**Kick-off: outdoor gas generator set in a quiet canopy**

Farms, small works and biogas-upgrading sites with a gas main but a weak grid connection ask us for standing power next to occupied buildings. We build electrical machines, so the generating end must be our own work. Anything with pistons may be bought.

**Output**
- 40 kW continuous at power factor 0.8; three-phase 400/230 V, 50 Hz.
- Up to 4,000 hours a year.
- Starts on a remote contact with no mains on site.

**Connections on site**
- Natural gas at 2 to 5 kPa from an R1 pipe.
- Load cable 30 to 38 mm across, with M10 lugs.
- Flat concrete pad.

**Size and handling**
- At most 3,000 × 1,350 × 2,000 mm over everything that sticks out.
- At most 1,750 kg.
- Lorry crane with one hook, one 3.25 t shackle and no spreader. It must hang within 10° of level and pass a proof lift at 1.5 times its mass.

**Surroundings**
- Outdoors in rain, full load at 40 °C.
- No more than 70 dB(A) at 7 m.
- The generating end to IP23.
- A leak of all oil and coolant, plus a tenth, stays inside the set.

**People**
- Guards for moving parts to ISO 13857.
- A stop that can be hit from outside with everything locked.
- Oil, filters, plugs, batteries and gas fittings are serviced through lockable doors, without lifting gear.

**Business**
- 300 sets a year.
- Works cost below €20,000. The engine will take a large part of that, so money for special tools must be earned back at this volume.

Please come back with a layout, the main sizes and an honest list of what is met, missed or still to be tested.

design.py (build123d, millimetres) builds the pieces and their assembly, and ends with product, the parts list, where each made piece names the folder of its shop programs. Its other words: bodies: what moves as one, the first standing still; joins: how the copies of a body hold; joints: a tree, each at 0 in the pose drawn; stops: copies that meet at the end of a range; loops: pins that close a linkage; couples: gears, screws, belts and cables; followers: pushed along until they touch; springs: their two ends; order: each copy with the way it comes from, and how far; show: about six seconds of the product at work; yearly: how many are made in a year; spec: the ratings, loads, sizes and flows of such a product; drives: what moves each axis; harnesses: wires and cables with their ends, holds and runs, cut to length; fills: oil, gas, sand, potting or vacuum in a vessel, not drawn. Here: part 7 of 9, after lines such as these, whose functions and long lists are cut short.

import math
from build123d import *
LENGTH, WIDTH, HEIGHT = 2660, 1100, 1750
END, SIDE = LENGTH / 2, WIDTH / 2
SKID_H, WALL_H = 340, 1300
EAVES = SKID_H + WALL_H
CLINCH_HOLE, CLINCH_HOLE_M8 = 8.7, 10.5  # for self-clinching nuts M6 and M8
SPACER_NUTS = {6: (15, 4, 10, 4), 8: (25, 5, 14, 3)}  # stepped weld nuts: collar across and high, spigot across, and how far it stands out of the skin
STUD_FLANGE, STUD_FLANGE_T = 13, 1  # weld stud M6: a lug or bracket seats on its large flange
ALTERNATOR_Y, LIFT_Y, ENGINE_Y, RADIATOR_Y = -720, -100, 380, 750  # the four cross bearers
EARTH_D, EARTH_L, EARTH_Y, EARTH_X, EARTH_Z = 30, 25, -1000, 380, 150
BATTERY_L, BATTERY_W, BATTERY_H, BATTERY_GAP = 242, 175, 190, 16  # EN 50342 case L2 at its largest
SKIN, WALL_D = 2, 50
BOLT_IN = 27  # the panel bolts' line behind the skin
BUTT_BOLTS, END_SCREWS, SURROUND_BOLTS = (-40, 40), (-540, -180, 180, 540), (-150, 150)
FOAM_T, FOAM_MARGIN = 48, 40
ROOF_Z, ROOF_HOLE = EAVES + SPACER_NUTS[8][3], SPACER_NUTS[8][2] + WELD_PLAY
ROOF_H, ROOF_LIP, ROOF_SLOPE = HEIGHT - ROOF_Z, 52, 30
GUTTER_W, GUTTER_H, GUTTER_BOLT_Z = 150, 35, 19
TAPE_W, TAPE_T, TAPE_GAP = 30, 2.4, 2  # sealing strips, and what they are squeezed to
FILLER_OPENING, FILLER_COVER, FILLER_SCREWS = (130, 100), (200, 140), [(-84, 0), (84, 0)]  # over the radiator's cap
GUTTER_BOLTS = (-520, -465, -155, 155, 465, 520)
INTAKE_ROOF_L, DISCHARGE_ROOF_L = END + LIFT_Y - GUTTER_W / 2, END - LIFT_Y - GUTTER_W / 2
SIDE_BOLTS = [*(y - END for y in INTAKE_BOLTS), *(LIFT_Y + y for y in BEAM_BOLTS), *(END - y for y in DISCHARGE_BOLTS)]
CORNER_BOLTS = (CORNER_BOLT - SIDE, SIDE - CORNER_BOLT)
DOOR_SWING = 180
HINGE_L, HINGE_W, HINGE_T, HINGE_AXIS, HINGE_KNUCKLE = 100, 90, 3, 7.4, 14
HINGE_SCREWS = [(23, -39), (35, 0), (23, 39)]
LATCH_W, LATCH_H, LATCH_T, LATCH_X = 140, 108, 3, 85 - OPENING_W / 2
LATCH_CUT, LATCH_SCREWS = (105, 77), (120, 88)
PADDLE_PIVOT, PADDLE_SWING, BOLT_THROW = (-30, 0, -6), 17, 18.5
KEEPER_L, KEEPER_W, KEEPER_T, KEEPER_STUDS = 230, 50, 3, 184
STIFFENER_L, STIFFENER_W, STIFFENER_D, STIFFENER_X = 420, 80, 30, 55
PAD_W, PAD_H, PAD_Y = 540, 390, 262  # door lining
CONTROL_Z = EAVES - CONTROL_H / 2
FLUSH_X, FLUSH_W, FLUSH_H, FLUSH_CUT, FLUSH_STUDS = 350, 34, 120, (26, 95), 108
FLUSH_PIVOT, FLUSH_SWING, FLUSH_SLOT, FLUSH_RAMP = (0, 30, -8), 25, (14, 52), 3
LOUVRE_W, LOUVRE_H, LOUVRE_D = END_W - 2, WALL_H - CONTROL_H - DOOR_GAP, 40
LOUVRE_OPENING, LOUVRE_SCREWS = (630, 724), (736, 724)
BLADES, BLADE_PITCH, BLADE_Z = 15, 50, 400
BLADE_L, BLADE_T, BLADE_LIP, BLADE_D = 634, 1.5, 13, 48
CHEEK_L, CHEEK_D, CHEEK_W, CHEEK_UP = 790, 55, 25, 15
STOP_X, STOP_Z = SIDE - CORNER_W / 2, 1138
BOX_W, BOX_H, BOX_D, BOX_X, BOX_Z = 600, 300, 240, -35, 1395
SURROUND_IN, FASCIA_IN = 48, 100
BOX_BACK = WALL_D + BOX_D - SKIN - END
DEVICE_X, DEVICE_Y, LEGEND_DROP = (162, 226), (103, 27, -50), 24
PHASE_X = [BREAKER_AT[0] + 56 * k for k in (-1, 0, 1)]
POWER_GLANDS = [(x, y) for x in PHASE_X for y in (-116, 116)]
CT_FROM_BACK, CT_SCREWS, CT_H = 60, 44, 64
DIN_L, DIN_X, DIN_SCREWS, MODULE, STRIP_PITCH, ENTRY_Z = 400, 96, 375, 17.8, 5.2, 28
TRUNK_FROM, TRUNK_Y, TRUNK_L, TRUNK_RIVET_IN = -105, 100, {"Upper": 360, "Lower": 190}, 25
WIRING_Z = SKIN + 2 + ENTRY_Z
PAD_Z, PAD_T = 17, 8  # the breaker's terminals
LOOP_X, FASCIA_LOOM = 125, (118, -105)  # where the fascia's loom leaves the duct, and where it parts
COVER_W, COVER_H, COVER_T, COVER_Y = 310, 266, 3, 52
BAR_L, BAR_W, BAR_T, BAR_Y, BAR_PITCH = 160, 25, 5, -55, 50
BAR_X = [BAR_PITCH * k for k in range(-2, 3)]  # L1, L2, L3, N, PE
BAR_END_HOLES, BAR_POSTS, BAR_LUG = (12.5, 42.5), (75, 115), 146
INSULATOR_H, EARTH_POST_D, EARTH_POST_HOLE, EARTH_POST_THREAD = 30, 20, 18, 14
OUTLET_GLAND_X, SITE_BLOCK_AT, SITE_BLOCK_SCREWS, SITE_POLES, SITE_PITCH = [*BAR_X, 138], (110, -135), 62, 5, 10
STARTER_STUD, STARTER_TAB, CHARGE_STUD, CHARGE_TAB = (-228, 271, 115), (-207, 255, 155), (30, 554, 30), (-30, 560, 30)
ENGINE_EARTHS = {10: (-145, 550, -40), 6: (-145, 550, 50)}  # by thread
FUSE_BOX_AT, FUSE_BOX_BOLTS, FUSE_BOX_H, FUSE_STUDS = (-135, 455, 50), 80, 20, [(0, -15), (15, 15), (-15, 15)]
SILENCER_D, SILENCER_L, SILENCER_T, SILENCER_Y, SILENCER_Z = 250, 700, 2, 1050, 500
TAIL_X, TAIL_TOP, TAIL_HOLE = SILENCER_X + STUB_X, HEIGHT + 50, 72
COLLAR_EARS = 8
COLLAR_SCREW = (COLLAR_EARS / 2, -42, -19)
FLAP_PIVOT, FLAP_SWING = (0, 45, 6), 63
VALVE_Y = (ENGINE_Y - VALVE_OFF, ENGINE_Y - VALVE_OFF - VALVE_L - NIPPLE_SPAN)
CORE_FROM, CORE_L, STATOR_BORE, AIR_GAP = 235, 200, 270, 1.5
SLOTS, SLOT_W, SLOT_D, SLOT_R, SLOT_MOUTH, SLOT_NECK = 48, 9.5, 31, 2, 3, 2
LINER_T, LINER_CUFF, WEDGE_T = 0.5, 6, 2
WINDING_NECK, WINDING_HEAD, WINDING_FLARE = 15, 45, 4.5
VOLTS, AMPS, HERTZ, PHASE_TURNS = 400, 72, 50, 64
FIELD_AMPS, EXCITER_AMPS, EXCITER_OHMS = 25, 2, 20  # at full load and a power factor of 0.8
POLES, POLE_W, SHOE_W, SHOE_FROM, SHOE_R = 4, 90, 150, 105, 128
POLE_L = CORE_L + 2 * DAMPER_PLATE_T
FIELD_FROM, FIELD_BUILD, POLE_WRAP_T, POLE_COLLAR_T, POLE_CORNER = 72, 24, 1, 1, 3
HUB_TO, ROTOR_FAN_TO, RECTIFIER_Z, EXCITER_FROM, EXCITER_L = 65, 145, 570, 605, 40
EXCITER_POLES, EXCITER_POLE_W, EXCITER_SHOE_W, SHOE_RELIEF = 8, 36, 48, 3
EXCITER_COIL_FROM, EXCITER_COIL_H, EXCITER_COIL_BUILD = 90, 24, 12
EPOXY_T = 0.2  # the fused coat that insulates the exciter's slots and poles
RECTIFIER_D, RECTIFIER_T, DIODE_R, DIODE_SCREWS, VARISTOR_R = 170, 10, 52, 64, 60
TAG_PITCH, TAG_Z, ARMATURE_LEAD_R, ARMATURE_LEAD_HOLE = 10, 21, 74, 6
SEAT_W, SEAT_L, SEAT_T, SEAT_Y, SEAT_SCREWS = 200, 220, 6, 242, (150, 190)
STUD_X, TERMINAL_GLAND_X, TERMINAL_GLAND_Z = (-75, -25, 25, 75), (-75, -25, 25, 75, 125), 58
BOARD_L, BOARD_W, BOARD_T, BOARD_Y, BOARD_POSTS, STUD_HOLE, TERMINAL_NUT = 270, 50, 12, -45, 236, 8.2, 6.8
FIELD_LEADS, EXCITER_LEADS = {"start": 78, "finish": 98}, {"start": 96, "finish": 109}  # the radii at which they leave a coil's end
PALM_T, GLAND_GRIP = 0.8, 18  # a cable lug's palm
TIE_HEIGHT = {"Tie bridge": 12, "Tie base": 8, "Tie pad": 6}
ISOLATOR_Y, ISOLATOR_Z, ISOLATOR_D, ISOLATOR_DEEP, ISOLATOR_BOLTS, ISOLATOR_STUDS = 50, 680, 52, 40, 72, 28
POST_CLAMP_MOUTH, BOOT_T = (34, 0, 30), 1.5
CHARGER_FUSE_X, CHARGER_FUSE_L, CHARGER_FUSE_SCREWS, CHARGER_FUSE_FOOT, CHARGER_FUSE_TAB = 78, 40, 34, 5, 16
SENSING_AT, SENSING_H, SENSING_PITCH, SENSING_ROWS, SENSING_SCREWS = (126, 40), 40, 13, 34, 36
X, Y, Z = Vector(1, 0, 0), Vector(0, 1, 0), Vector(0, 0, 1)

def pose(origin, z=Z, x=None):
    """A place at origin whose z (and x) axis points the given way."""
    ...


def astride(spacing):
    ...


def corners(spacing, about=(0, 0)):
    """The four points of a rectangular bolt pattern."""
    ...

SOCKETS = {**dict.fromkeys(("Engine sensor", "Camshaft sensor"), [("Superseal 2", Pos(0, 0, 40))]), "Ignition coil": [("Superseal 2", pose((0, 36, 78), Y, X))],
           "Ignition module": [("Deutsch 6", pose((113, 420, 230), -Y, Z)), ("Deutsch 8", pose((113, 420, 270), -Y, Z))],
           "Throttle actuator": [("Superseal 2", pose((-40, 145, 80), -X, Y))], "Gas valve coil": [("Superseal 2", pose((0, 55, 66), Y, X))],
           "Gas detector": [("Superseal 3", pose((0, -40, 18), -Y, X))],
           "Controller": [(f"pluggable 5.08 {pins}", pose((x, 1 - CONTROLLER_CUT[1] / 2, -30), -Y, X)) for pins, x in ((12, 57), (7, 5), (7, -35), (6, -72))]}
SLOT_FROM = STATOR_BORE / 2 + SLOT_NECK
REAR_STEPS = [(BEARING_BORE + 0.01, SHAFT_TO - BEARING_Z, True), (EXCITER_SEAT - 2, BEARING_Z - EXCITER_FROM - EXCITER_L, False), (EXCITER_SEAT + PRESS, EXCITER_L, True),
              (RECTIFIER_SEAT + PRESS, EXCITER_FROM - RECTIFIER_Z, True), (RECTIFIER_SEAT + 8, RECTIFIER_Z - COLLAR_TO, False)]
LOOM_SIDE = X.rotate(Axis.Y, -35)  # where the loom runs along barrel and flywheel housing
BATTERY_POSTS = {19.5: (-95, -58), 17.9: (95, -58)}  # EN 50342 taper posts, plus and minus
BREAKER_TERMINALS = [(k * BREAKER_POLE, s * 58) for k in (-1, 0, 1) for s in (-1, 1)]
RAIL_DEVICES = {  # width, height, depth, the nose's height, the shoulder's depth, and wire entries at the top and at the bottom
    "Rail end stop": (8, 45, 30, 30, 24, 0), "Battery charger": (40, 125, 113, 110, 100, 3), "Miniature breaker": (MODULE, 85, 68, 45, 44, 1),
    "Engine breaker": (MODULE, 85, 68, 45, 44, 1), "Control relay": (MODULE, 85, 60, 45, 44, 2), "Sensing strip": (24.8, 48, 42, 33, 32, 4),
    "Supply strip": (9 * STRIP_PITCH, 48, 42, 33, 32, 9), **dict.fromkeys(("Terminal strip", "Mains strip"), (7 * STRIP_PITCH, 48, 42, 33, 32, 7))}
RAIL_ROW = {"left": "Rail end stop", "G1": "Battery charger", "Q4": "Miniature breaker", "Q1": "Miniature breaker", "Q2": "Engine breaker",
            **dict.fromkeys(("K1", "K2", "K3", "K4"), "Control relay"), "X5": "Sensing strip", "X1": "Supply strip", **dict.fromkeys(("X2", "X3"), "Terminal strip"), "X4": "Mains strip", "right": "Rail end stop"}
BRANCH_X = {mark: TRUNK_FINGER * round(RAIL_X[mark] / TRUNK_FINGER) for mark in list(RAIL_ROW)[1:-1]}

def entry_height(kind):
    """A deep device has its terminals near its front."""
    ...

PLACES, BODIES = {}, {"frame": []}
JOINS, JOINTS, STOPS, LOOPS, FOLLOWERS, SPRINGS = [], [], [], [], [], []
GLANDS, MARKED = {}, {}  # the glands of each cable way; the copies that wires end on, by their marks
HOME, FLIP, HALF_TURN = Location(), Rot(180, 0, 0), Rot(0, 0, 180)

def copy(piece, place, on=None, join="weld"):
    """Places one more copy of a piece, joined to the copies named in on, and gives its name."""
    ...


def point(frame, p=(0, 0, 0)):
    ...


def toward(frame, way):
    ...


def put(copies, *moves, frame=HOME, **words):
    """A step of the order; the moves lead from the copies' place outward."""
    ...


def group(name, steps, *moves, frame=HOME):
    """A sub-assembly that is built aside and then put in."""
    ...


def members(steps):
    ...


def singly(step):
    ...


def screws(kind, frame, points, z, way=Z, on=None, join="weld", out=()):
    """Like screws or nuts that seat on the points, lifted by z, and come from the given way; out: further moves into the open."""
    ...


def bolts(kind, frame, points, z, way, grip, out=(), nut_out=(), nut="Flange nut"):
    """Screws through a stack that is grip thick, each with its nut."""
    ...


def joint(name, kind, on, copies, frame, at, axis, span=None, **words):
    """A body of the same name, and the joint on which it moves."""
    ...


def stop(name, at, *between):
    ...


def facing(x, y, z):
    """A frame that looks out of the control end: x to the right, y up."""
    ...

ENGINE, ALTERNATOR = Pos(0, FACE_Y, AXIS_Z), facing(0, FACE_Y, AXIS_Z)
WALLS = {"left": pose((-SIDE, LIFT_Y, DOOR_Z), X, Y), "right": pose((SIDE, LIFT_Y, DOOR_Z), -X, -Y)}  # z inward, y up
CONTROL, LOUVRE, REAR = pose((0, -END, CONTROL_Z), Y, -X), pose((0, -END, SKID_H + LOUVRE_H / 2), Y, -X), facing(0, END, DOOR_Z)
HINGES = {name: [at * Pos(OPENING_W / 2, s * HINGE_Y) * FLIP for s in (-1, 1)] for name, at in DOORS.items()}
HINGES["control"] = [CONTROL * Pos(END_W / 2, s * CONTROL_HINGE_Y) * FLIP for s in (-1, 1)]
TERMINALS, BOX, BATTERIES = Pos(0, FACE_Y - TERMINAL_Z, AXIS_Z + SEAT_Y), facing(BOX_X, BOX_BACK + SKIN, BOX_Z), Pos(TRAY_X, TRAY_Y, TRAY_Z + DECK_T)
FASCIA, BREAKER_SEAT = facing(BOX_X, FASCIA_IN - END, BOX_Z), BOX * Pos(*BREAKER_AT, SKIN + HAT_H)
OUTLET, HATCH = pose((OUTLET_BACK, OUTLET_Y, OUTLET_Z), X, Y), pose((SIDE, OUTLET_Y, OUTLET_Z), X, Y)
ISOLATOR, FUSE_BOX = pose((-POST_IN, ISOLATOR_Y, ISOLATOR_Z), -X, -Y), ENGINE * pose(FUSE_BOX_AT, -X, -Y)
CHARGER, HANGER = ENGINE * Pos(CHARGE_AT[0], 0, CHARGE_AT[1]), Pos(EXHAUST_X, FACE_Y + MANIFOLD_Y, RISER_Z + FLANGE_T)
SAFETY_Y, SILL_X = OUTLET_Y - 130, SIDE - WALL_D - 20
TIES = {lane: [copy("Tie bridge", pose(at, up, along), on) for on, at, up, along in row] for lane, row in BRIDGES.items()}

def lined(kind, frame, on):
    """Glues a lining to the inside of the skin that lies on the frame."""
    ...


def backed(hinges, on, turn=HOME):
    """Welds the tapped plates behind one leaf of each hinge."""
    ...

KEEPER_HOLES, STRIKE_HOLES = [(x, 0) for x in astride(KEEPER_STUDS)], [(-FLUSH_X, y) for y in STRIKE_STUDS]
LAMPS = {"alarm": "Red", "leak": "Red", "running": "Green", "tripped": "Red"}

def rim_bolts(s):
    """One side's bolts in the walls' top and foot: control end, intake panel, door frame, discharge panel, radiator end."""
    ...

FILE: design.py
def close_roof():
    gutter, filler = Pos(0, LIFT_Y, ROOF_Z), Pos(0, RADIATOR_Y, HEIGHT)
    steps, rim = [put(copy("Roof gutter", gutter)), put(copy("Eye seal", gutter, "Roof gutter-1", "glue"), -Z * 20)], []
    for s, kind, length in ((-1, "Intake roof", INTAKE_ROOF_L), (1, "Discharge roof", DISCHARGE_ROOF_L)):
        middle, turn = Pos(0, s * (END - length / 2), ROOF_Z), Rot(0, 0, 90 - 90 * s)
        lid = copy(kind, middle)
        gable = copy("Roof end cap", Pos(0, s * END, ROOF_Z) * turn * HALF_TURN, lid)
        nuts = [screws("Spacer nut M8", HOME, [(k * (SIDE - BOLT_IN), y) for y in SIDE_BOLTS if s * (y - LIFT_Y) > 0], ROOF_Z + SKIN, Z, lid) for k in (-1, 1)]
        corner_nuts = screws("Spacer nut M8", HOME, [(x, s * (END - BOLT_IN)) for x in CORNER_BOLTS], ROOF_Z + SKIN, Z, gable)
        if s > 0:
            nuts += [screws("Spacer nut M8", filler, FILLER_SCREWS, -SKIN, -Z, lid), put(copy("Bulkhead lining", filler * Pos(0, 0, -SKIN - FOAM_T), lid, "glue"), -Z * 120)]
        edge = Pos(0, LIFT_Y + s * GUTTER_W / 2, ROOF_Z) * turn
        cap = copy("Roof gutter cap", edge, lid)
        tape = copy("Gutter tape", edge * pose((0, -TAPE_GAP, GUTTER_BOLT_Z), Y, X), ["Roof gutter-1", cap], "glue")
        section = [put(lid), *nuts, put(copy(f"{kind} lining", middle * Pos(0, 0, ROOF_H - SKIN - FOAM_T), lid, "glue"), -Z * 120),
                   *group(f"{kind.lower()} cap", [put(gable), corner_nuts], Y * s * 100),
                   put(cap, Y * -s * 20), put(copy("Drip strip", edge, cap), Y * -s * 20)]
        steps += [put(tape, Y * s * 20), *group(kind.lower(), section, Y * s, Z * 60),
                  *bolts("Flange bolt M8x16", HOME, [(x, LIFT_Y + s * (GUTTER_W / 2 - TAPE_GAP - SKIN)) for x in GUTTER_BOLTS], ROOF_Z + GUTTER_BOLT_Z, Y * -s, 2 * SKIN + TAPE_GAP)]
    for s in (-1, 1):  # the bolts come in by the doorways and by the open radiator end
        inward, down = X * -s * 45, -Z * 250
        ways = (Y * 700, down), (inward, Y * 500, down), (inward, down), (X * -s * 150,), (-Y * 45, 2 * inward)
        rim += [screws("Flange bolt M8x16", HOME, points, EAVES - SKIN, -Z, out=way) for points, way in zip(rim_bolts(s), ways)]
    return [put(copy("Roof gasket", Pos(0, 0, EAVES), ["Wall beam-2", "Wall beam-4"], "glue"), Z * 200), *group("roof", steps, Z * 200), *rim,
            put(copy("Filler gasket", filler, "Discharge roof-1", "glue"), Z * 20), put(copy("Filler cover", filler * Pos(0, 0, SPACER_NUTS[8][3])), Z * 20),
            screws("Flange bolt M8x16", filler, FILLER_SCREWS, SPACER_NUTS[8][3] + COVER_T)]


def close_ends():
    panel = copy("Louvre panel", LOUVRE)
    cheeks = [copy("Louvre cheek", LOUVRE * pose((s * BLADE_L / 2, CHEEK_UP, SKIN + CHEEK_D / 2), X * s, Z), panel) for s in (-1, 1)]
    blades = [copy("Louvre blade", LOUVRE * Pos(0, BLADE_Z + k * BLADE_PITCH - SKID_H - LOUVRE_H / 2, SKIN), cheeks) for k in range(BLADES)]
    louvre = [put(panel), put(cheeks, Y * 60), put(blades, Y * 80), put(copy("Rodent screen", LOUVRE * Pos(0, CHEEK_UP, SKIN + CHEEK_D), cheeks), Y * 20)]
    return [*group("louvre", louvre, -Y * 80), screws("Flange bolt M8x16", LOUVRE, corners(LOUVRE_SCREWS), 0, -Z),
            *group("end panel", [put(copy("End panel", REAR)), lined("End lining", REAR, "End panel-1")], Y * 80),
            screws("Flange bolt M8x16", REAR, [(x, y) for x in astride(LOUVRE_SCREWS[0]) for y in END_SCREWS], 0, -Z)]


def fit_rain_cap():
    mouth = Pos(TAIL_X, SILENCER_Y, TAIL_TOP)
    collar, flap = copy("Rain cap collar", mouth, "Tail pipe-1", "clamp"), copy("Rain cap flap", mouth)
    joint("rain flap", "hinge", "frame", [flap], mouth, FLAP_PIVOT, -X, (0, FLAP_SWING), holds_by="load")
    stop("rain flap", 0, flap, "Tail pipe-1")
    stop("rain flap", FLAP_SWING, flap, collar)
    return [put([collar, flap], Z * 50), *bolts("Flange bolt M6x16", mouth, [COLLAR_SCREW], 0, X, COLLAR_EARS)]


def hang(name, frame, leaf, release):
    """Screws the hinges to the door whose steps are leaf, and then to the wall."""
    hinges = HINGES[name]
    fixed, moving = [copy("Hinge frame leaf", at) for at in hinges], [copy("Hinge door leaf", at) for at in hinges]
    on_door = [screws("Button screw M8x16", at * HALF_TURN, HINGE_SCREWS, HINGE_T) for at in hinges]
    on_wall = [screws("Button screw M8x16", at, HINGE_SCREWS, HINGE_T) for at in hinges]
    steps = [*leaf, *[put(pair, -Z * 30, frame=frame) for pair in zip(fixed, moving)], *on_door]
    loose = [c for c in members(steps) if c in fixed or c.startswith(("Latch paddle", "Latch lock", "Latch bolt", "Flush latch lever"))]
    joint(f"{name} door", "hinge", "frame", [c for c in members(steps) if c not in loose], hinges[0], (0, 0, HINGE_AXIS), Y, (0, DOOR_SWING), after=release, holds_by="hand")
    stop(f"{name} door", DOOR_SWING, on_door[0]["put"][1], on_wall[0]["put"][1])
    return [{"group": f"{name} door", "steps": steps}, put(f"@{name} door", -Z * 100, frame=frame), *on_wall]


def hang_service_door(name, frame):
    leaf, latch = copy("Service door", frame), frame * Pos(LATCH_X, 0) * FLIP
    seal = put(copy("Service door seal", frame * Pos(0, 0, WALL_D - SKIN), f"Centre post-{1 + name.startswith('right')}", "glue"), -Z * 60, frame=frame)
    steps = hang(name, frame, [put(leaf), backed(HINGES[name], leaf, HALF_TURN),
                               put(copy("Door stiffener", frame * Pos(STIFFENER_X, 0, SKIN + STIFFENER_D) * FLIP, leaf), Z * 60, frame=frame),
                               *[lined("Door lining", frame * Pos(0, s * PAD_Y), leaf) for s in (-1, 1)]], {f"{name} paddle": PADDLE_SWING})
    pan, paddle, lock, bolt = (copy(f"Latch {part}", latch) for part in ("pan", "paddle", "lock", "bolt"))
    fitting = [put([pan, paddle, lock, bolt], Z * 25, X * 20, Z * 60, frame=latch), *bolts("Button screw M6x16", latch, corners(LATCH_SCREWS), LATCH_T, Z, LATCH_T + SKIN, nut_out=(-Z * 7, X * 10))]
    BODIES[f"{name} door"] += [pan, *members(fitting[1:])]
    steps[0]["steps"] += fitting
    joint(f"{name} paddle", "hinge", f"{name} door", [paddle, lock], latch, PADDLE_PIVOT, -Y, (0, PADDLE_SWING), holds_by="hand")
    joint(f"{name} bolt", "slide", f"{name} door", [bolt], latch, (-20, 0, -58), X, (0, BOLT_THROW))
    FOLLOWERS.append({"joint": f"{name} bolt", "between": [bolt, paddle], "toward": -1})
    stop(f"{name} paddle", 0, paddle, pan)
    return [seal, *steps]


def hang_control_door():
    leaf, latch = copy("Control door", CONTROL), facing(FLUSH_X, -END, CONTROL_Z)
    rubber = copy("Window rubber", CONTROL)
    body, lever = copy("Flush latch body", latch), copy("Flush latch lever", latch)
    steps = hang("control", CONTROL, [put(leaf), backed(HINGES["control"], leaf, HALF_TURN), put(rubber, -Y * 30), put(copy("Window pane", CONTROL), -Y * 30),
                                      put([body, lever], -Y * 30, -Z * 10, -Y * 40), screws("Flange nut M4", latch, [(0, s * FLUSH_STUDS / 2) for s in (-1, 1)], -SKIN, -Z, out=[-X * 12])],
                 {"control latch": FLUSH_SWING})
    joint("control latch", "hinge", "control door", [lever], latch, FLUSH_PIVOT, -X, (0, FLUSH_SWING), holds_by=[body, lever])
    return [put(copy("Control door seal", CONTROL * Pos(0, 0, SURROUND_IN), "Control surround-1", "glue"), -Y * 60), *steps]


def set_keepers():
    steps = [put(copy("Latch strike", CONTROL * Pos(-FLUSH_X, 0, WALL_D)), -X * 30, Y * 50, -Z * 400),
             screws("Flange nut M6", CONTROL, STRIKE_HOLES, WALL_D + KEEPER_T, out=(Z * 30, -Y * 400, X * 100))]
    for s, wall in zip((-1, 1), WALLS.values()):
        up, along = Y * 165, X * s * 400
        steps += [put(copy("Latch keeper", wall * Pos(0, 0, WALL_D)), up, along, Z * 200, frame=wall),
                  screws("Flange nut M6", wall, KEEPER_HOLES, WALL_D + KEEPER_T, out=(Z * 60, up, along, Z * 120))]
    return steps


# ======== Wiring

HARNESSES = []
POWER, BOND, STARTING, CHARGING = "25 mm2 silicone", "16 mm2 flex green-yellow", "35 mm2 flex", "10 mm2 flex red"
PHASES = {"U": "brown", "V": "black", "W": "grey", "N": "blue"}


def place_of(name):
    piece, _, number = name.rpartition("-")
    return PLACES[piece][int(number) - 1]


class Harness:
    """Collects the ends, holds, runs and wires of one harness. Points are given in its frame."""

    def __init__(self, name, after, frame=HOME):
        self.frame, self.axes, self.ends, self.holds, self.runs, self.wires, self.cables = frame, {}, {}, {}, [], [], []
        HARNESSES.append({"name": name, "after": after, "ends": self.ends, "holds": self.holds, "runs": self.runs, "wires": self.wires, "cables": self.cables})

    def end(self, name, on, by, at, out, row=None, frame=None, **words):
        frame = frame or self.frame
        self.axes[name] = frame * pose(at, out)
        self.ends[name] = {"on": on, "by": by, "at": point(frame, at), "out": toward(frame, out), **({"row": toward(frame, row)} if row else {}), **words}
        return name

    def entry(self, name, on, at, out, pitch=10, by="ferrule", **words):
        """Terminals in a row along the copy's own x."""
        return self.end(name, on, by, at, out, X, place_of(on), pitch=pitch, **words)

    def on_rail(self, mark, side):
        """The top (1) or bottom (-1) terminals of a device on the rail; the bottom's name ends in b."""
        w, h, *_, entries = RAIL_DEVICES[RAIL_ROW[mark]]
        seat = place_of(MARKED[mark]) * Pos(0, side * h / 2, entry_height(RAIL_ROW[mark]))
        pins = {str(k + 1): point(seat, ((k + 0.5) * w / entries - w / 2, 0, 0)) for k in range(entries)}
        return self.end(mark + "b" * (side < 0), MARKED[mark], "ferrule", (0, 0, 0), Y * side, X, seat, pins=pins)

    def contact(self, mark, side):
        """The top (1: in) or bottom (-1: out) terminal of a button or key."""
        return self.entry(f"{mark} {'in' if side > 0 else 'out'}", MARKED[mark], (0 if mark == "key" else 5, side * 19, -38.75), Y * side)

    def plug(self, name, on, socket=0, **words):
        by, mouth = SOCKETS[on.rpartition("-")[0]][socket]
        return self.end(name, on, by, (0, 0, 0), Z, X, place_of(on) * mouth, **words)

    def ring(self, name, on, fastener, out, layer=1, hole=None):
        """A lug under a nut or a bolt's head; its layer is counted from there."""
        size, seat = int(fastener.split(" M")[-1].replace("x", "-").split("-")[0]), place_of(fastener)
        axis, way = Vector(toward(seat, Z)), Vector(toward(self.frame, out))
        self.end(name, on, f"ring M{size}", seat.position - axis * layer * PALM_T + way * ((hole or size) - 6) * 0.4, way, axis, HOME)
        self.axes[name] = Pos(axis * 0.6 * size) * self.axes[name]
        return name

    def hold(self, name, axis, **words):
        self.axes[name] = axis
        self.holds[name] = {**words, "at": point(axis), "along": toward(axis, Z)}
        return name

    def gland(self, lane, k=0):
        name = GLANDS[lane][k]
        return self.hold(name, place_of(name) * Pos(0, 0, GLAND_GRIP), by=name)

    def ties(self, lane, d):
        """A bundle that is d across, tied to each holder of a cable way."""
        return [self.hold(name, place_of(name) * pose((0, 0, TIE_HEIGHT[name.rpartition("-")[0]] + d / 2), X), tie=name) for name in TIES[lane]]

    def fork(self, at, along):
        return self.hold(f"fork {len(self.holds) + 1}", self.frame * pose(at, along))

    def fork_by(self, hold, distance):
        """A fork in line with a hold."""
        return self.hold(f"fork {len(self.holds) + 1}", self.off(hold, distance))

    def off(self, name, distance):
        """A place in line with an end or a hold."""
        return self.axes[name] * Pos(0, 0, distance)

    def run(self, *via, free=None, **words):
        """Bent by hand along its points, unless it hangs: free is then its length from each hold to the next."""
        way, lengths = [], iter(free if isinstance(free, tuple) else [free or 0])
        for item in via:
            way += [item, next(lengths, 0)] if isinstance(item, str) else [point(item) if isinstance(item, Location) else point(self.frame, item)]
        self.runs.append({"via": way[:-1], **({"dressed": True} if free is None else {}), **words})

    def net(self, name, size, amps, *pins):
        """Wires from each pin to the next; an end's name alone is its pin 1."""
        pins = [pin if "." in pin else pin + ".1" for pin in pins]
        self.wires += [[name, a, b, size, amps] for a, b in zip(pins, pins[1:])]


def link_coils(h, kind, count, first, radii, z, bend, size, amps, banded=0):
    """Joins a ring of like coils in series, finish to finish and start to start, so that north and south poles alternate. The starts of the first and the last stay free;
    banded: the radius at which the links are taped to the shaft."""
    for k in range(first, first + count - 1):
        lead = ("finish", "start")[(k - first) % 2]
        leads = {j % count + 1: Vector(radii[lead], 0, z).rotate(Axis.Z, 360 * j / count) for j in (k, k + 1)}
        ends = [h.end(f"{lead} {j}", f"{kind}-{j}", "lead", at, bend.normalized()) for j, at in leads.items()]
        a, b = (at + bend for at in leads.values())
        middle = h.frame * Rot(0, 0, 360 * (k + 0.5) / count) * pose((banded, 0, a.Z), Y)
        h.run(ends[0], a, *([middle * Pos(0, 0, -20), h.hold(f"band {k + 1}", middle, by="tape", on="Rotor shaft-1"), middle * Pos(0, 0, 20)] if banded else []), b, ends[1])
        h.net(f"{kind} link {k % count + 1}", size, amps, *ends)

def wire_rotor():
    """The exciter's three phases go to both diode blocks, and these feed the four field coils; a varistor lies across them on each side."""
    h, tags, head = Harness("Rotor", "@exciter armature", ALTERNATOR), RECTIFIER_Z - TAG_Z, EXCITER_FROM - WINDING_NECK / 5 - WINDING_HEAD / 3
    coil_end = CORE_FROM + (CORE_L + POLE_L) / 2 + POLE_CORNER + POLE_WRAP_T + FIELD_BUILD
    link_coils(h, "Field coil", POLES, 0, FIELD_LEADS, coil_end, Z * 17, "4 mm2 silicone red", FIELD_AMPS, REAR_STEPS[-1][0] / 2 + 2.5)
    dab = h.hold("dab", ALTERNATOR * pose((-62, -54, RECTIFIER_Z - 2.5), 2 * X - Y), by="glue", on="Rectifier disc-1")  # the long return lead is bedded in epoxy
    for s, block_name, pole, coil, knee in ((1, "Forward diode block-1", "+", 1, (88, -20)), (-1, "Reverse diode block-1", "-", POLES, (0, -88))):
        for phase, y in zip("UVW", (-TAG_PITCH, 0, TAG_PITCH)):
            ends = (h.end(f"{phase}{pole}", "Exciter rotor winding-1", "lead", (s * ARMATURE_LEAD_R, y, head), -Z), h.end(f"diode {phase}{pole}", block_name, "solder", (s * (DIODE_R + 3), y, tags), X * s))
            h.run(ends[0], (s * ARMATURE_LEAD_R, y, tags), ends[1])
            h.net(f"EXCITER_{phase}", "2.5 mm2 silicone white", 12, *ends)
        for k, t in enumerate((1, -1), 1):
            ends = (h.end(f"varistor {k}{pole}", f"Varistor-{k}", "lead", (s * 11, t * VARISTOR_R, RECTIFIER_Z - 6), -Z), h.end(f"tag {k}{pole}", block_name, "solder", (s * DIODE_R, t * (2 * TAG_PITCH + 0.4), tags), Y * t))
            h.run(ends[0], (s * 11, t * VARISTOR_R, tags), (s * DIODE_R, t * VARISTOR_R, tags), ends[1])
            h.net(f"FIELD{pole}", "1 mm2 silicone blue", 0.1, *ends)
        start = Vector(FIELD_LEADS["start"], 0, coil_end).rotate(Axis.Z, 360 * (coil - 1) / POLES)
        ends = h.end(f"bridge{pole}", block_name, "solder", (s * (DIODE_R + 3), -2 * TAG_PITCH, tags), X * s), h.end(f"start {coil}", f"Field coil-{coil}", "lead", start, Z)
        h.run(ends[0], *([h.off(ends[0], 36), h.off(dab, -25), dab, h.off(dab, 35)] if s < 0 else []), (*knee, tags), h.off(ends[1], 25), ends[1])
        h.net(f"FIELD{pole}", "4 mm2 silicone red", FIELD_AMPS, *ends)


def wire_stator(nuts):
    """The main leads, the regulator's taps and the exciter's field leads come up the lead tube."""
    coil_end = EXCITER_FROM - POLE_CORNER - EPOXY_T - EXCITER_COIL_BUILD
    link_coils(Harness("Exciter field", "@exciter stator", ALTERNATOR), "Exciter field coil", EXCITER_POLES, 2, EXCITER_LEADS, coil_end, -Z * 12, "1.5 mm2 silicone white", EXCITER_AMPS)
    h, head = Harness("Stator", "@terminal box", TERMINALS), SLOT_FROM + SLOT_D - LINER_T + WINDING_FLARE - SEAT_Y
    h.ends.update({ref: {"board": "Voltage regulator board-1", "ref": ref} for ref in ("J1", "J2")})
    for k, (phase, (x, y)) in enumerate(zip(PHASES, ((-10.5, 2), (-4.5, -4.5), (4.5, -4.5), (10.5, 2)))):
        ends = h.end(f"lead {phase}", "Stator winding-1", "lead", (x, y, head), Z), h.ring(phase, f"Terminal nut M8-{k + 1}", nuts[k], Y, 3)
        h.run(ends[0], (x, y, 16), h.off(phase, 46), phase)
        h.net(phase, "16 mm2 silicone black", AMPS, *ends)
    h.run(h.end("taps", "Stator winding-1", "lead", (0, 9, head), Z, X, pitch=4), (0, 9, 16), (-39, 97, 16), "J1")
    pair = h.hold("field pair", ALTERNATOR * pose((12, 140, coil_end - 19), Y))
    h.run(pair, ALTERNATOR * Pos(12, 190, coil_end - 19), (0, -12, -52), (0, -12, 16), (35, -12, 16), (35, 97, 16), "J2")
    for k, (tap, net, colour, coil) in enumerate((("TAP_U", "F+", "red", 2), ("TAP_V", "F-", "blue", 1)), 1):
        lead = h.end(f"start {coil + 1}", f"Exciter field coil-{coil + 1}", "lead", Vector(EXCITER_LEADS["start"], 0, coil_end).rotate(Axis.Z, 360 * coil / EXCITER_POLES), -Z, frame=ALTERNATOR)
        h.run(lead, h.off(lead, 19), h.off(pair, -15), pair)
        h.net(net, f"1.5 mm2 silicone {colour}", EXCITER_AMPS, lead, f"J2.{k}")
        h.net(tap, "1.5 mm2 silicone white", EXCITER_AMPS, f"taps.{k}", f"J1.{k}")


def wire_power(after, nuts):
    """The phases hang slack from the alternator to the control box, for the set moves on its mounts; the neutral goes straight to its bar."""
    h = Harness("Power", after)
    pads = screws("Terminal screw M6x12", BREAKER_SEAT, BREAKER_TERMINALS, PAD_Z + PAD_T + PALM_T)
    lugs = screws("Terminal screw M8x16", OUTLET, [(x, BAR_Y + BAR_LUG) for x in BAR_X], SKIN + INSULATOR_H + BAR_T + PALM_T)
    ties = h.ties("power", 25)
    gather, spread = h.fork((-100, BOX_BACK + 62, BOX_Z + POWER_GLANDS[1][1]), X), h.fork_by(ties[3], 55)
    h.run(gather, h.off(gather, 30), h.off(ties[0], -45), *ties[:2], h.off(ties[1], 90), h.off(ties[2], -113), *ties[2:], spread, cover="conduit 21")
    for k, (net, colour) in enumerate(PHASES.items()):
        stud, leaves, enters = h.ring(net, f"Terminal nut M8-{k + 1}", nuts[k], -Y, 2), h.gland("alternator", k), h.gland("outlet", k)
        bar = h.ring(f"bar {k + 1}", f"Outlet bar-{k + 1}", lugs["put"][k], Z, hole=CLINCH_HOLE_M8)
        h.run(stud, leaves)
        h.run(enters, bar)
        if net == "N":
            h.run(leaves, (110, -930, 945), (330, -1030, 870), enters, free=580, cover="sleeve")
            h.net(net, f"{POWER} {colour}", AMPS, stud, bar)
            continue
        line, load = (h.ring(f"{name} {k + 1}", f"Breaker pad-{2 * k + j + 1}", pads["put"][2 * k + j], way) for j, (name, way) in enumerate((("line", -Z), ("load", Z))))
        lower, upper = h.gland("breaker", 2 * k), h.gland("breaker", 2 * k + 1)
        h.run(leaves, lower, free=480, cover="sleeve")
        for gland_name, pad in ((lower, line), (upper, load)):
            h.run(gland_name, h.off(gland_name, -100), h.off(pad, 58), pad)
        h.run(upper, h.off(upper, 64 - 11 * k), h.off(gather, -30), gather, cover="sleeve")
        h.run(spread, h.off(spread, 70), h.off(enters, 50), enters, cover="sleeve")
        h.net(net, f"{POWER} {colour}", AMPS, stud, line)
        h.net(f"L{k + 1}", f"{POWER} {colour}", AMPS, load, bar)
    return [pads, put([copy("Breaker shield", BREAKER_SEAT * turn) for turn in (HOME, HALF_TURN)], -Y * 200), lugs, *wire_bonds(after, lugs["put"][-1])]


def wire_bonds(after, bar_bolt):
    """The outlet's earth bar, the control box and the alternator are each bonded to the skid."""
    h, steps = Harness("Earth bonds", after), []

    def boss(mark, out, *aside):
        steps.append(screws("Hex bolt M10x20", place_of(MARKED[mark]), [(0, 0)], EARTH_L + PALM_T, out=aside))
        return h.ring(mark, MARKED[mark], steps[-1]["put"][0], out)

    bar, entry, ties = h.ring("bar", "Outlet bar-5", bar_bolt, Z, hole=CLINCH_HOLE_M8), h.gland("outlet", 4), h.ties("outlet bond", 8)
    h.run(bar, entry, h.off(entry, 45), h.off(ties[0], -123), *ties, h.off(boss("outlet boss", X), 42), "outlet boss")
    ties = h.ties("box bond", 8)
    h.run(boss("box earth", X), h.off("box earth", 60), h.off(ties[0], -67), *ties[:2], h.off(ties[1], 50), h.off(ties[2], -80), *ties[2:], h.off(boss("box boss", X), 42), "box boss")
    h.run(boss("cradle boss", X, X * 100), boss("alternator boss", Y), free=230)
    for ends in ((bar, "outlet boss"), ("box earth", "box boss"), ("cradle boss", "alternator boss")):
        h.net("PE", BOND, 0, *ends)
    return steps


def wire_sensing(after, nuts):
    """From the studs to the fuses beside them, and on to X5."""
    h, level, out_x = Harness("Sensing taps", after, TERMINALS), 100, SENSING_AT[0]
    fused, forks = h.entry("fuses", "Sensing fuse block-1", (0, -SENSING_ROWS / 2, SENSING_H), Z, SENSING_PITCH), [h.fork((x + 30, BOARD_Y, level), X) for x in STUD_X[1:]]
    for k, (net, colour) in enumerate(PHASES.items()):
        h.ring(net, f"Terminal nut M8-{k + 1}", nuts[k], X)
        h.run(net, h.off(net, 35), *([forks[k - 1]] if k else [(STUD_X[0] + 30, BOARD_Y, level), *forks]))
        h.net(net, f"1.5 mm2 silicone {colour}", 0.1, net, f"{fused}.{k + 1}")
    h.run(forks[-1], (out_x + 4, BOARD_Y, level), h.off(fused, 65), fused, cover="sleeve")
    h = Harness("Voltage sensing", after, TERMINALS)
    fused, leaves, enters = h.entry("fuses", "Sensing fuse block-1", (0, SENSING_ROWS / 2, SENSING_H), Z, SENSING_PITCH), h.gland("alternator", 4), h.gland("sensing")
    h.run(fused, h.off(fused, 90), (out_x, BOARD_Y - 35, SKIN + SENSING_H + 90), h.off(leaves, -58), leaves, cover="sleeve")
    h.run(leaves, enters, free=410, cover="sleeve")
    h.run(enters, h.on_rail("X5", -1))
    for k, (phase, colour) in enumerate(PHASES.items(), 1):
        h.net(f"SENSE_{phase}", f"1.5 mm2 silicone {colour}", 0.1, f"{fused}.{k}", f"X5b.{k}")


def wire_engine(after, starter_nut):
    """One loom from X1 and X2 along the barrel: sensors, ignition and charging on the right; starter, fuses, earth and the camshaft's sensor on the left."""
    h, braid = Harness("Engine loom", after, ENGINE), {"cover": "braid"}
    steps = [screws("Flange nut M6", CHARGER, [Vector(CHARGE_STUD) - Y * PALM_T], 0, -Y), screws("Flange nut M6", FUSE_BOX, FUSE_STUDS, FUSE_BOX_H + PALM_T),
             screws("Flange bolt M6x12", ENGINE, [Vector(ENGINE_EARTHS[6]) - X * PALM_T], 0, -X)]
    charge_nut, feed_nut, *fuse_nuts, earth_bolt = members(steps)
    barrel, (housing,), right, (riser,), head, rear, left = (h.ties(*lane) for lane in (("barrel", 14), ("housing", 14), ("right", 16), ("riser", 11), ("head", 9), ("rear", 12), ("left", 12)))
    entry = h.gland("engine")
    inside, split, up = h.fork_by(entry, -55), h.fork_by(housing, 35), h.fork_by(right[0], -35)
    for strip in (h.on_rail("X1", -1), h.on_rail("X2", -1)):
        h.run(inside, h.off(strip, 40), strip)
    h.run(inside, entry)
    h.run(entry, (190, -720, 290), (215, -620, 180), barrel[0], free=630, **braid)
    h.run(*barrel, h.off(barrel[1], 25), LOOM_SIDE * 262 - Y * 170, LOOM_SIDE * 262 - Y * 120, LOOM_SIDE * 236, housing, split, h.off(split, 20), h.off(up, -20), up, **braid)
    h.run(split, (290, 86, 90), h.off(h.plug("speed", MARKED["speed"]), 60), "speed")
    coils, module, oil, charge = h.fork_by(right[1], 25), h.fork_by(right[1], 45), h.fork_by(right[3], -35), h.fork_by(right[3], 35)
    h.run(up, right[0], right[1], coils, module, right[2], oil, right[3], charge, **braid)
    h.run(oil, (218, 480, 135), h.off(h.plug("oil", MARKED["oil"]), 43), "oil", **braid)
    h.run(coils, h.off(h.plug("coils", "Ignition module-1", 1), 92), "coils", **braid)
    h.run(module, h.off(h.plug("module", "Ignition module-1"), 70), "module", **braid)
    h.run(charge, h.off(h.entry("D+", "Charging alternator-1", CHARGE_TAB, -Y, by="spade 6.3"), 33), "D+")
    h.run(charge, (170, 548, 148), h.off(h.ring("B+", "Charging alternator-1", charge_nut, -Z), 52), "B+")
    throttle, sparks = h.fork_by(riser, 120), [h.fork_by(tie, 45) for tie in head]
    h.run(up, h.off(riser, -70), riser, throttle, h.off(throttle, 32), h.off(head[0], -55), *[hold for pair in zip(head, sparks) for hold in pair], **braid)
    h.run(throttle, (100, 128, 440), (66, 145, 480), h.off(h.plug("throttle", "Throttle actuator-1"), 44), "throttle", **braid)
    h.run(sparks[-1], (118, 685, 432), h.off(h.plug("water", MARKED["water"]), 43), "water", **braid)
    for k, fork in enumerate(sparks, 1):
        h.run(fork, h.off(h.plug(f"coil {k}", f"Ignition coil-{k}", keyed="by the branch's length"), 39), f"coil {k}")
        h.net(f"COIL{k}+", "1 mm2 flex red", 1, f"coils.{2 * k - 1}", f"coil {k}.1")
        h.net(f"COIL{k}-", "1 mm2 flex green", 1, f"coils.{2 * k}", f"coil {k}.2")
    trickle, crank, fuses, cam = h.fork_by(left[0], -35), h.fork_by(left[0], 50), [h.fork_by(left[1], 60), h.fork_by(left[1], 90)], h.fork_by(left[2], 20)
    earth = h.ring("earth", "Engine block-1", earth_bolt, Z)
    h.run(split, h.off(rear[0], -60), *rear, h.off(rear[1], 72), h.off(left[0], -80), trickle, left[0], crank, left[1], *fuses, left[2], cam, **braid)
    h.run(cam, h.off(left[2], 40), h.off(earth, 70), earth, **braid)
    h.run(cam, h.off(cam, 15), h.off(h.plug("cam", MARKED["cam"]), 40), "cam")
    h.run(trickle, (-215, 185, 195), h.entry("charger fuse", "Charger fuse-1", (0, CHARGER_FUSE_L / 2, CHARGER_FUSE_TAB), Y, by="spade 6.3"), free=420, **braid)
    h.run(crank, h.off(h.entry("starter relay", "Starter relay-1", STARTER_TAB, Y, by="spade 6.3"), 35), "starter relay")
    for fork, name, nut in zip(fuses, ("40 A", "15 A"), fuse_nuts):
        h.run(fork, h.off(h.ring(name, "Fuse box-1", nut, Z), 55), name)
    feed = h.ring("starter", "Starter motor-1", starter_nut, Z), h.ring("fuses", "Fuse box-1", feed_nut, -Y)
    h.run(feed[0], h.off(feed[0], 45), (-228, 370, 160), h.off(feed[1], 75), feed[1])
    h.net("+24V", CHARGING, 35, *feed)
    h.net("B+", CHARGING, 35, "B+", "40 A")
    for net, size, amps, *pins in (("BAT", "2.5 mm2 flex red", 11, "15 A", "X1b.1"), ("CRANK", "1.5 mm2 flex white", 3, "X1b.2", "starter relay"), ("IGNITION", "1.5 mm2 flex red", 5, "X1b.3", "module.1"),
                                   ("CHARGE", "0.75 mm2 flex blue", 0.2, "X1b.4", "D+"), ("0V", "2.5 mm2 flex black", 11, "X1b.5", earth), ("0V", "1.5 mm2 flex black", 5, "X1b.6", "module.2"),
                                   ("OIL", "0.75 mm2 flex yellow", 0.1, "X2b.1", "oil.1"), ("WATER", "0.75 mm2 flex green", 0.1, "X2b.2", "water.1"), ("COMMON", "0.75 mm2 flex grey", 0.1, "oil.2", "X2b.3", "water.2"),
                                   ("CHARGER+", "2.5 mm2 flex red", 5, "X1b.9", "charger fuse"),
                                   ("THROTTLE+", "1 mm2 flex orange", 2, "module.5", "throttle.1"), ("THROTTLE-", "1 mm2 flex brown", 2, "module.6", "throttle.2")):
        h.net(net, size, amps, *pins)
    h.cables.append({"kind": "2x0.5 screened cable", "d": 5, "from": "X2b", "to": "speed", "cores": [["SPEED+", "4", "1", "white", 0.1], ["SPEED-", "5", "2", "brown", 0.1]]})  # its screen lies on pole 6
    h.cables.append({"kind": "2x0.5 screened cable", "d": 5, "from": "module", "to": "cam", "cores": [["CAM+", "3", "1", "white", 0.1], ["CAM-", "4", "2", "brown", 0.1]]})  # its screen is crimped in with pin 4
    return steps


def wire_batteries(after, starter_nut):
    """Plus by the isolator to the starter, a link between the batteries, minus to the engine. The mains charger comes in on the isolator's battery side."""
    h, clamps, boots = Harness("Battery cables", after), [], []
    for k, ways in enumerate(((Y, Y), (Y, -X)), 1):
        for pole, (x, y), way in zip(("Plus", "Minus"), BATTERY_POSTS.values(), ways):
            seat = place_of(f"Battery-{k}") * pose((x, y, BATTERY_H - 22), Z, way)
            clamps.append(copy(f"{pole} post clamp", seat, f"Battery-{k}", "clamp"))
            boots.append(copy(f"{pole} post boot", seat))
            h.end(f"{pole.lower()} {k}", f"Battery-{k}", "screw", POST_CLAMP_MOUTH, X, frame=seat, drawn=clamps[-1])
    steps = [*singly(put(clamps, Z * 140, Y * 80, -X * 400)),
             screws("Washer nut M10", ISOLATOR, [(0, y, -lugs * PALM_T) for y, lugs in zip(astride(ISOLATOR_STUDS), (2, 1))], -ISOLATOR_DEEP, -Z),
             screws("Hex bolt M10x20", ENGINE, [Vector(ENGINE_EARTHS[10]) - X * PALM_T], 0, -X)]
    lower, upper, earth_bolt = members(steps[-2:])
    for net, colour, length, bends, *ends in (("BATTERY+", "red", 245, [], "plus 1", h.ring("isolator in", "Isolator body-1", lower, -Z, 2)),
                                              ("+24V", "red", 240, [], h.ring("isolator out", "Isolator body-1", upper, Z), h.ring("starter", "Starter motor-1", starter_nut, -X, 2)),
                                              ("+12V", "black", 270, [BATTERIES * Pos(95, 0, BATTERY_H + 55)], "minus 1", "plus 2"),
                                              ("0V", "black", 380, [], "minus 2", h.ring("engine", "Engine block-1", earth_bolt, -Z))):
        h.run(ends[0], *bends, ends[1], free=length)
        h.net(net, f"{STARTING} {colour}", 35, *ends)
    ends = h.entry("fuse", "Charger fuse-1", (0, -CHARGER_FUSE_L / 2, CHARGER_FUSE_TAB), -Y, by="spade 6.3"), h.ring("charger", "Isolator body-1", lower, -Y)
    h.run(*ends, free=92)
    h.net("BATTERY+", "2.5 mm2 flex red", 5, *ends)
    return [*steps, *singly(put(boots, Z * 140, Y * 80, -X * 400)), put(copy("Isolator cover", ISOLATOR), X * 40, Y * 120, -X * 300)]


def wire_safety(after):
    """From X3 down the right-hand wall and along the sill: outer stop button, gas detector and both gas valves."""
    h, sleeve_on = Harness("Safety loom", after), {"cover": "sleeve"}
    entry, wall, sill, post = h.gland("safety"), h.ties("wall", 8), h.ties("sill", 8), h.ties("post", 6)
    button, riser = h.fork_by(wall[0], -150), h.fork_by(sill[4], 40)
    inside, spare = h.fork_by(entry, -65), h.entry("X2b", MARKED["X2"], (3 * STRIP_PITCH, -24, ENTRY_Z), -Y)  # the detector returns to the last pole of X2
    for strip in (spare, h.on_rail("X3", -1)):
        h.run(inside, h.off(strip, 40), strip)
    h.run(inside, entry)
    h.run(entry, h.off(entry, 55), h.off(button, -35), button, *wall, h.off(wall[2], 139), h.off(sill[0], -70), *sill[:4], h.off(sill[3], 120), h.off(sill[4], -70), sill[4], riser, **sleeve_on)
    for side in (1, -1):
        terminal = h.contact("outer stop", side)
        h.run(button, (STOP_X, SAFETY_Y - 15, STOP_Z + side * 42), h.off(terminal, 23), terminal)
    h.run(riser, h.off(post[0], -60), *post, h.off(post[-1], 60), h.off(h.plug("detector", "Gas detector-1"), 60), "detector", **sleeve_on)
    valves = h.fork_by(sill[5], VALVE_Y[1] - 190)
    h.run(riser, h.off(riser, 70), h.off(sill[5], -130), sill[5], valves, **sleeve_on)
    for k, (y, pole) in enumerate(zip(VALVE_Y, (2, 7)), 1):
        valve = h.plug(f"valve {k}", f"Gas valve coil-{k}", keyed="by the branch's length")
        h.run(valves, *([h.off(valves, y - VALVE_Y[1])] if k == 1 else []), h.off(valve, 65), valve, **sleeve_on)
        h.net(f"VALVE{k}", "0.75 mm2 flex yellow", 0.7, f"X3b.{pole}", f"{valve}.1")
        h.net("0V", "0.75 mm2 flex black", 0.7, "X3b.1", f"{valve}.2")
    for net, colour, amps, *pins in (("KEYED", "red", 0.1, "X3b.3", "detector.1"), ("0V", "black", 0.1, "X2b.1", "detector.2"), ("LEAK", "white", 0.1, "X3b.4", "detector.3"),
                                     ("STOP1", "orange", 2, "X3b.5", "outer stop in"), ("STOP2", "orange", 2, "outer stop out", "X3b.6")):
        h.net(net, f"0.75 mm2 flex {colour}", amps, *pins)


def wire_site(after):
    """Remote start and the charger's mains, from the outlet box to X4."""
    h, cores = Harness("Site cable", after), (("REMOTE", 1, "black", 0.1), ("0V", 2, "grey", 0.1), ("MAINS_L", 4, "brown", 1), ("MAINS_N", 5, "blue", 1), ("PE", 6, "green-yellow", 0))
    leaves, enters, (scoop, inside) = h.gland("site"), h.gland("outlet site"), h.ties("site", 9)
    terminals = h.entry("site", "Site terminal block-1", (0, 11, 10), Y, SITE_PITCH)
    h.run(h.on_rail("X4", -1), leaves, scoop, h.off(scoop, 105), enters, inside, terminals, free=(142, 370, 235, 187, 158))
    h.cables.append({"kind": "5x1.5 control cable", "d": 8.8, "from": "X4b", "to": terminals, "cores": [[net, str(pin), str(k), colour, amps] for k, (net, pin, colour, amps) in enumerate(cores, 1)]})


# A to D are the controller's plugs; its outputs A.4 and A.5 are fed from A.3, so that the stop buttons drop ignition and starter too
# A contactor's pin 1 is its contact and pin 2 its coil. Jumper bars join X1.5 to X1.8, and X4.6 to X4.7; two like wires in a clamp share a twin ferrule
PANEL_NETS = [
    ("BAT", "2.5 mm2 red", 11, "X1.1", "Q2b", "Q1b"), ("CHARGER+", "2.5 mm2 red", 5, "G1.1", "X1.9"), ("0V", "2.5 mm2 black", 5, "G1.3", "X1.5"),
    ("0V", "0.75 mm2 black", 2, "X1.6", "X2.7", "X3.1", "X4.2"), ("0V", "0.75 mm2 black", 1, "X1.7", "X2.6", "A.1", "running.2", "tripped.2", "leak.2", "alarm.2"),
    ("0V", "0.75 mm2 black", 1, "X1.8", "K4b.2", "K3b.2", "K2b.2", "K1b.2", "trip.2"),
    ("FUSED", "1 mm2 red", 3, "Q1", "key in"), ("KEYED", "1 mm2 red", 3, "panel stop in", "key out", "A.2", "X3.3"),
    ("STOP1", "0.75 mm2 orange", 2, "panel stop out", "X3.5"), ("STOP2", "0.75 mm2 orange", 2, "A.3", "X3.6", "K4.1", "K2.1"),
    ("VALVE1", "0.75 mm2 yellow", 0.7, "K2b.1", "X3.2"), ("VALVE2", "0.75 mm2 yellow", 0.7, "K4b.1", "X3.7"),
    ("ENGINE", "1.5 mm2 red", 8, "Q2", "K1.1", "K3.1"), ("CRANK", "1.5 mm2 white", 3, "K1b.1", "X1.2"), ("IGNITION", "1.5 mm2 red", 5, "K3b.1", "X1.3"),
    *[(net, "0.75 mm2 violet", 0.2, f"A.{pin}", *to) for pin, (net, *to) in enumerate((("RUN", "K3.2", "K2.2"), ("START", "K1.2"), ("CHARGE", "X1.4"), ("GAS_ON", "K4.2"), ("TRIP", "trip.1"),
                                                                                      *[(f"{lamp.upper()}_LAMP", lamp) for lamp in LAMPS]), 4)],
    *[(net, "0.75 mm2 white", 0.1, f"B.{pin}", to) for net, pin, to in (("OIL", 1, "X2.1"), ("WATER", 2, "X2.2"), ("COMMON", 3, "X2.3"), ("LEAK", 6, "X3.4"), ("REMOTE", 7, "X4.1"))],
    *[(f"SENSE_{phase}", f"1 mm2 600 V {colour}", 0.1, f"X5.{k + 1}", f"C.{2 * k + 1}") for k, (phase, colour) in enumerate(PHASES.items())],
    *[(f"CT{k}_S{j}", "1.5 mm2 grey", AMPS / 20, f"CT{k}.{j}", f"D.{2 * k + j - 2}") for k in (1, 2, 3) for j in (1, 2)],
    ("MAINS_L", "1.5 mm2 600 V brown", 1, "X4.4", "Q4"), ("CHARGER_L", "1.5 mm2 600 V brown", 1, "Q4b", "G1b.1"), ("MAINS_N", "1.5 mm2 600 V blue", 1, "X4.5", "G1b.2"),
    ("PE", "1.5 mm2 green-yellow", 0, "X4 stud", "X4.6"), ("PE", "1.5 mm2 green-yellow", 0, "X4.7", "G1b.3"), ("PE", "2.5 mm2 flex green-yellow", 0, "X3 stud", "fascia stud")]


def wire_panel(after):
    """Two ducts along the rail, and a loop to the fascia that lets it fold down."""
    h, nuts, forks = Harness("Control panel", after, BOX), {}, {}
    for mark in ("X3 stud", "X4 stud", "fascia stud"):
        nuts[mark] = screws("Flange nut M6", place_of(MARKED[mark]), [(0, 0)], STUD_FLANGE_T + PALM_T)
        h.ring(mark, MARKED[mark], nuts[mark]["put"][0], -X if mark == "fascia stud" else -Z)
    loop = h.fork((LOOP_X, TRUNK_Y, WIRING_Z), X)
    for name, side in zip(TRUNK_L, (1, -1)):
        marks = [mark for mark, x in BRANCH_X.items() if x < TRUNK_FROM + TRUNK_L[name]]
        forks[side] = {mark: h.fork((BRANCH_X[mark], side * TRUNK_Y, WIRING_Z), X) for mark in (marks if side > 0 else marks[:-1])}
        row = sorted([*forks[side].values(), *[loop] * (side > 0)], key=lambda fork: h.holds[fork]["at"])
        h.run(*row[:3], **{"in": f"{name} wiring duct-1"})
        h.run(*row[2:])
        for mark in marks:
            start = [forks[side][mark]] if mark in forks[side] else [forks[side][marks[-2]], (BRANCH_X[mark], side * TRUNK_Y, WIRING_Z)]
            h.run(*start, (BRANCH_X[mark], side * (TRUNK_Y - 23), WIRING_Z), h.on_rail(mark, side), free=92 if mark == "G1" else None)
    for mark in ("X3", "X4"):
        h.run(forks[1][mark], (BRANCH_X[mark], BOX_H / 2 - 4, WIRING_Z), f"{mark} stud")
    link_x, ct_y, ct_z = TRUNK_FROM - 15, CT_H + 18 - BOX_H / 2, SKIN + CT_FROM_BACK
    cts, trip = h.fork((link_x, ct_y, WIRING_Z), Y), h.fork((link_x, 20, WIRING_Z), Y)
    h.run(forks[-1]["G1"], (link_x, -TRUNK_Y, WIRING_Z), cts, trip, (link_x, TRUNK_Y, WIRING_Z), forks[1]["G1"], cover="ties")
    h.run(trip, h.off(h.end("trip", "Breaker case-1", "lead", (38, 20, 15), X, Y, BREAKER_SEAT, pitch=4), 42), "trip")
    taps = [h.fork((x, ct_y, ct_z), X) for x in PHASE_X[1:]]
    coils = [h.entry(f"CT{k}", f"Current transformer-{k}", (0, 0, CT_H), Z) for k in (1, 2, 3)]
    h.run(coils[0], (PHASE_X[0], ct_y, ct_z), *taps, (link_x, ct_y, ct_z), cts)
    for coil, tap in zip(coils[1:], taps):
        h.run(coil, tap)
    (roof_tie,), (arrives, *row), (lower, upper) = h.ties("loop", 18), h.ties("controller", 16), h.ties("devices", 7)
    h.run(loop, h.off(roof_tie, -45), roof_tie)
    h.run(roof_tie, (90, 122, 128), (5, 105, 115), (-15, 50, 110), (40, 10, 110), (105, 25, 135), arrives, free=450, cover="spiral")
    tee = h.fork_by(arrives, DEVICE_Y[2] - FASCIA_LOOM[1])
    plugs = [h.plug(name, "Controller-1", k, keyed="coding pegs") for k, name in enumerate("ABCD")]
    drops = [h.fork_by(row[0], 34), h.fork_by(row[1], -32), h.fork_by(row[1], 32)]
    h.run(arrives, tee, row[0], *drops[:2], row[1], drops[2], h.off(row[1], 68), h.off("D", 35), "D")
    for drop, plug in zip(drops, plugs):
        h.run(drop, h.off(plug, 35), plug)
    h.run(tee, h.off("fascia stud", DEVICE_X[0] - FASCIA_LOOM[0]), "fascia stud")
    outs, ins, lamps = h.fork_by(lower, -40), h.fork_by(lower, 40), [h.fork_by(lower, y - DEVICE_Y[2]) for y in DEVICE_Y[:2]]
    h.run(tee, h.off(lower, FASCIA_LOOM[1] - DEVICE_Y[2]), outs, lower, ins, lamps[1], upper, lamps[0])
    for mark in ("panel stop", "key"):
        for fork, side in ((ins, 1), (outs, -1)):
            terminal = h.contact(mark, side)
            h.run(fork, h.off(terminal, 21), terminal)
    for k, lamp in enumerate(LAMPS):
        h.run(lamps[k // 2], (sum(DEVICE_X) / 2, DEVICE_Y[k // 2], 131), h.off(h.entry(lamp, MARKED[lamp], (0, 0, -42), -Z), 18), lamp)
    for net in PANEL_NETS:
        h.net(*net)
    h.cables.append({"kind": "2x0.25 screened cable", "d": 3.8, "from": "X2", "to": "B", "cores": [["SPEED+", "4", "4", "white", 0.1], ["SPEED-", "5", "5", "brown", 0.1]]})
    return list(nuts.values())
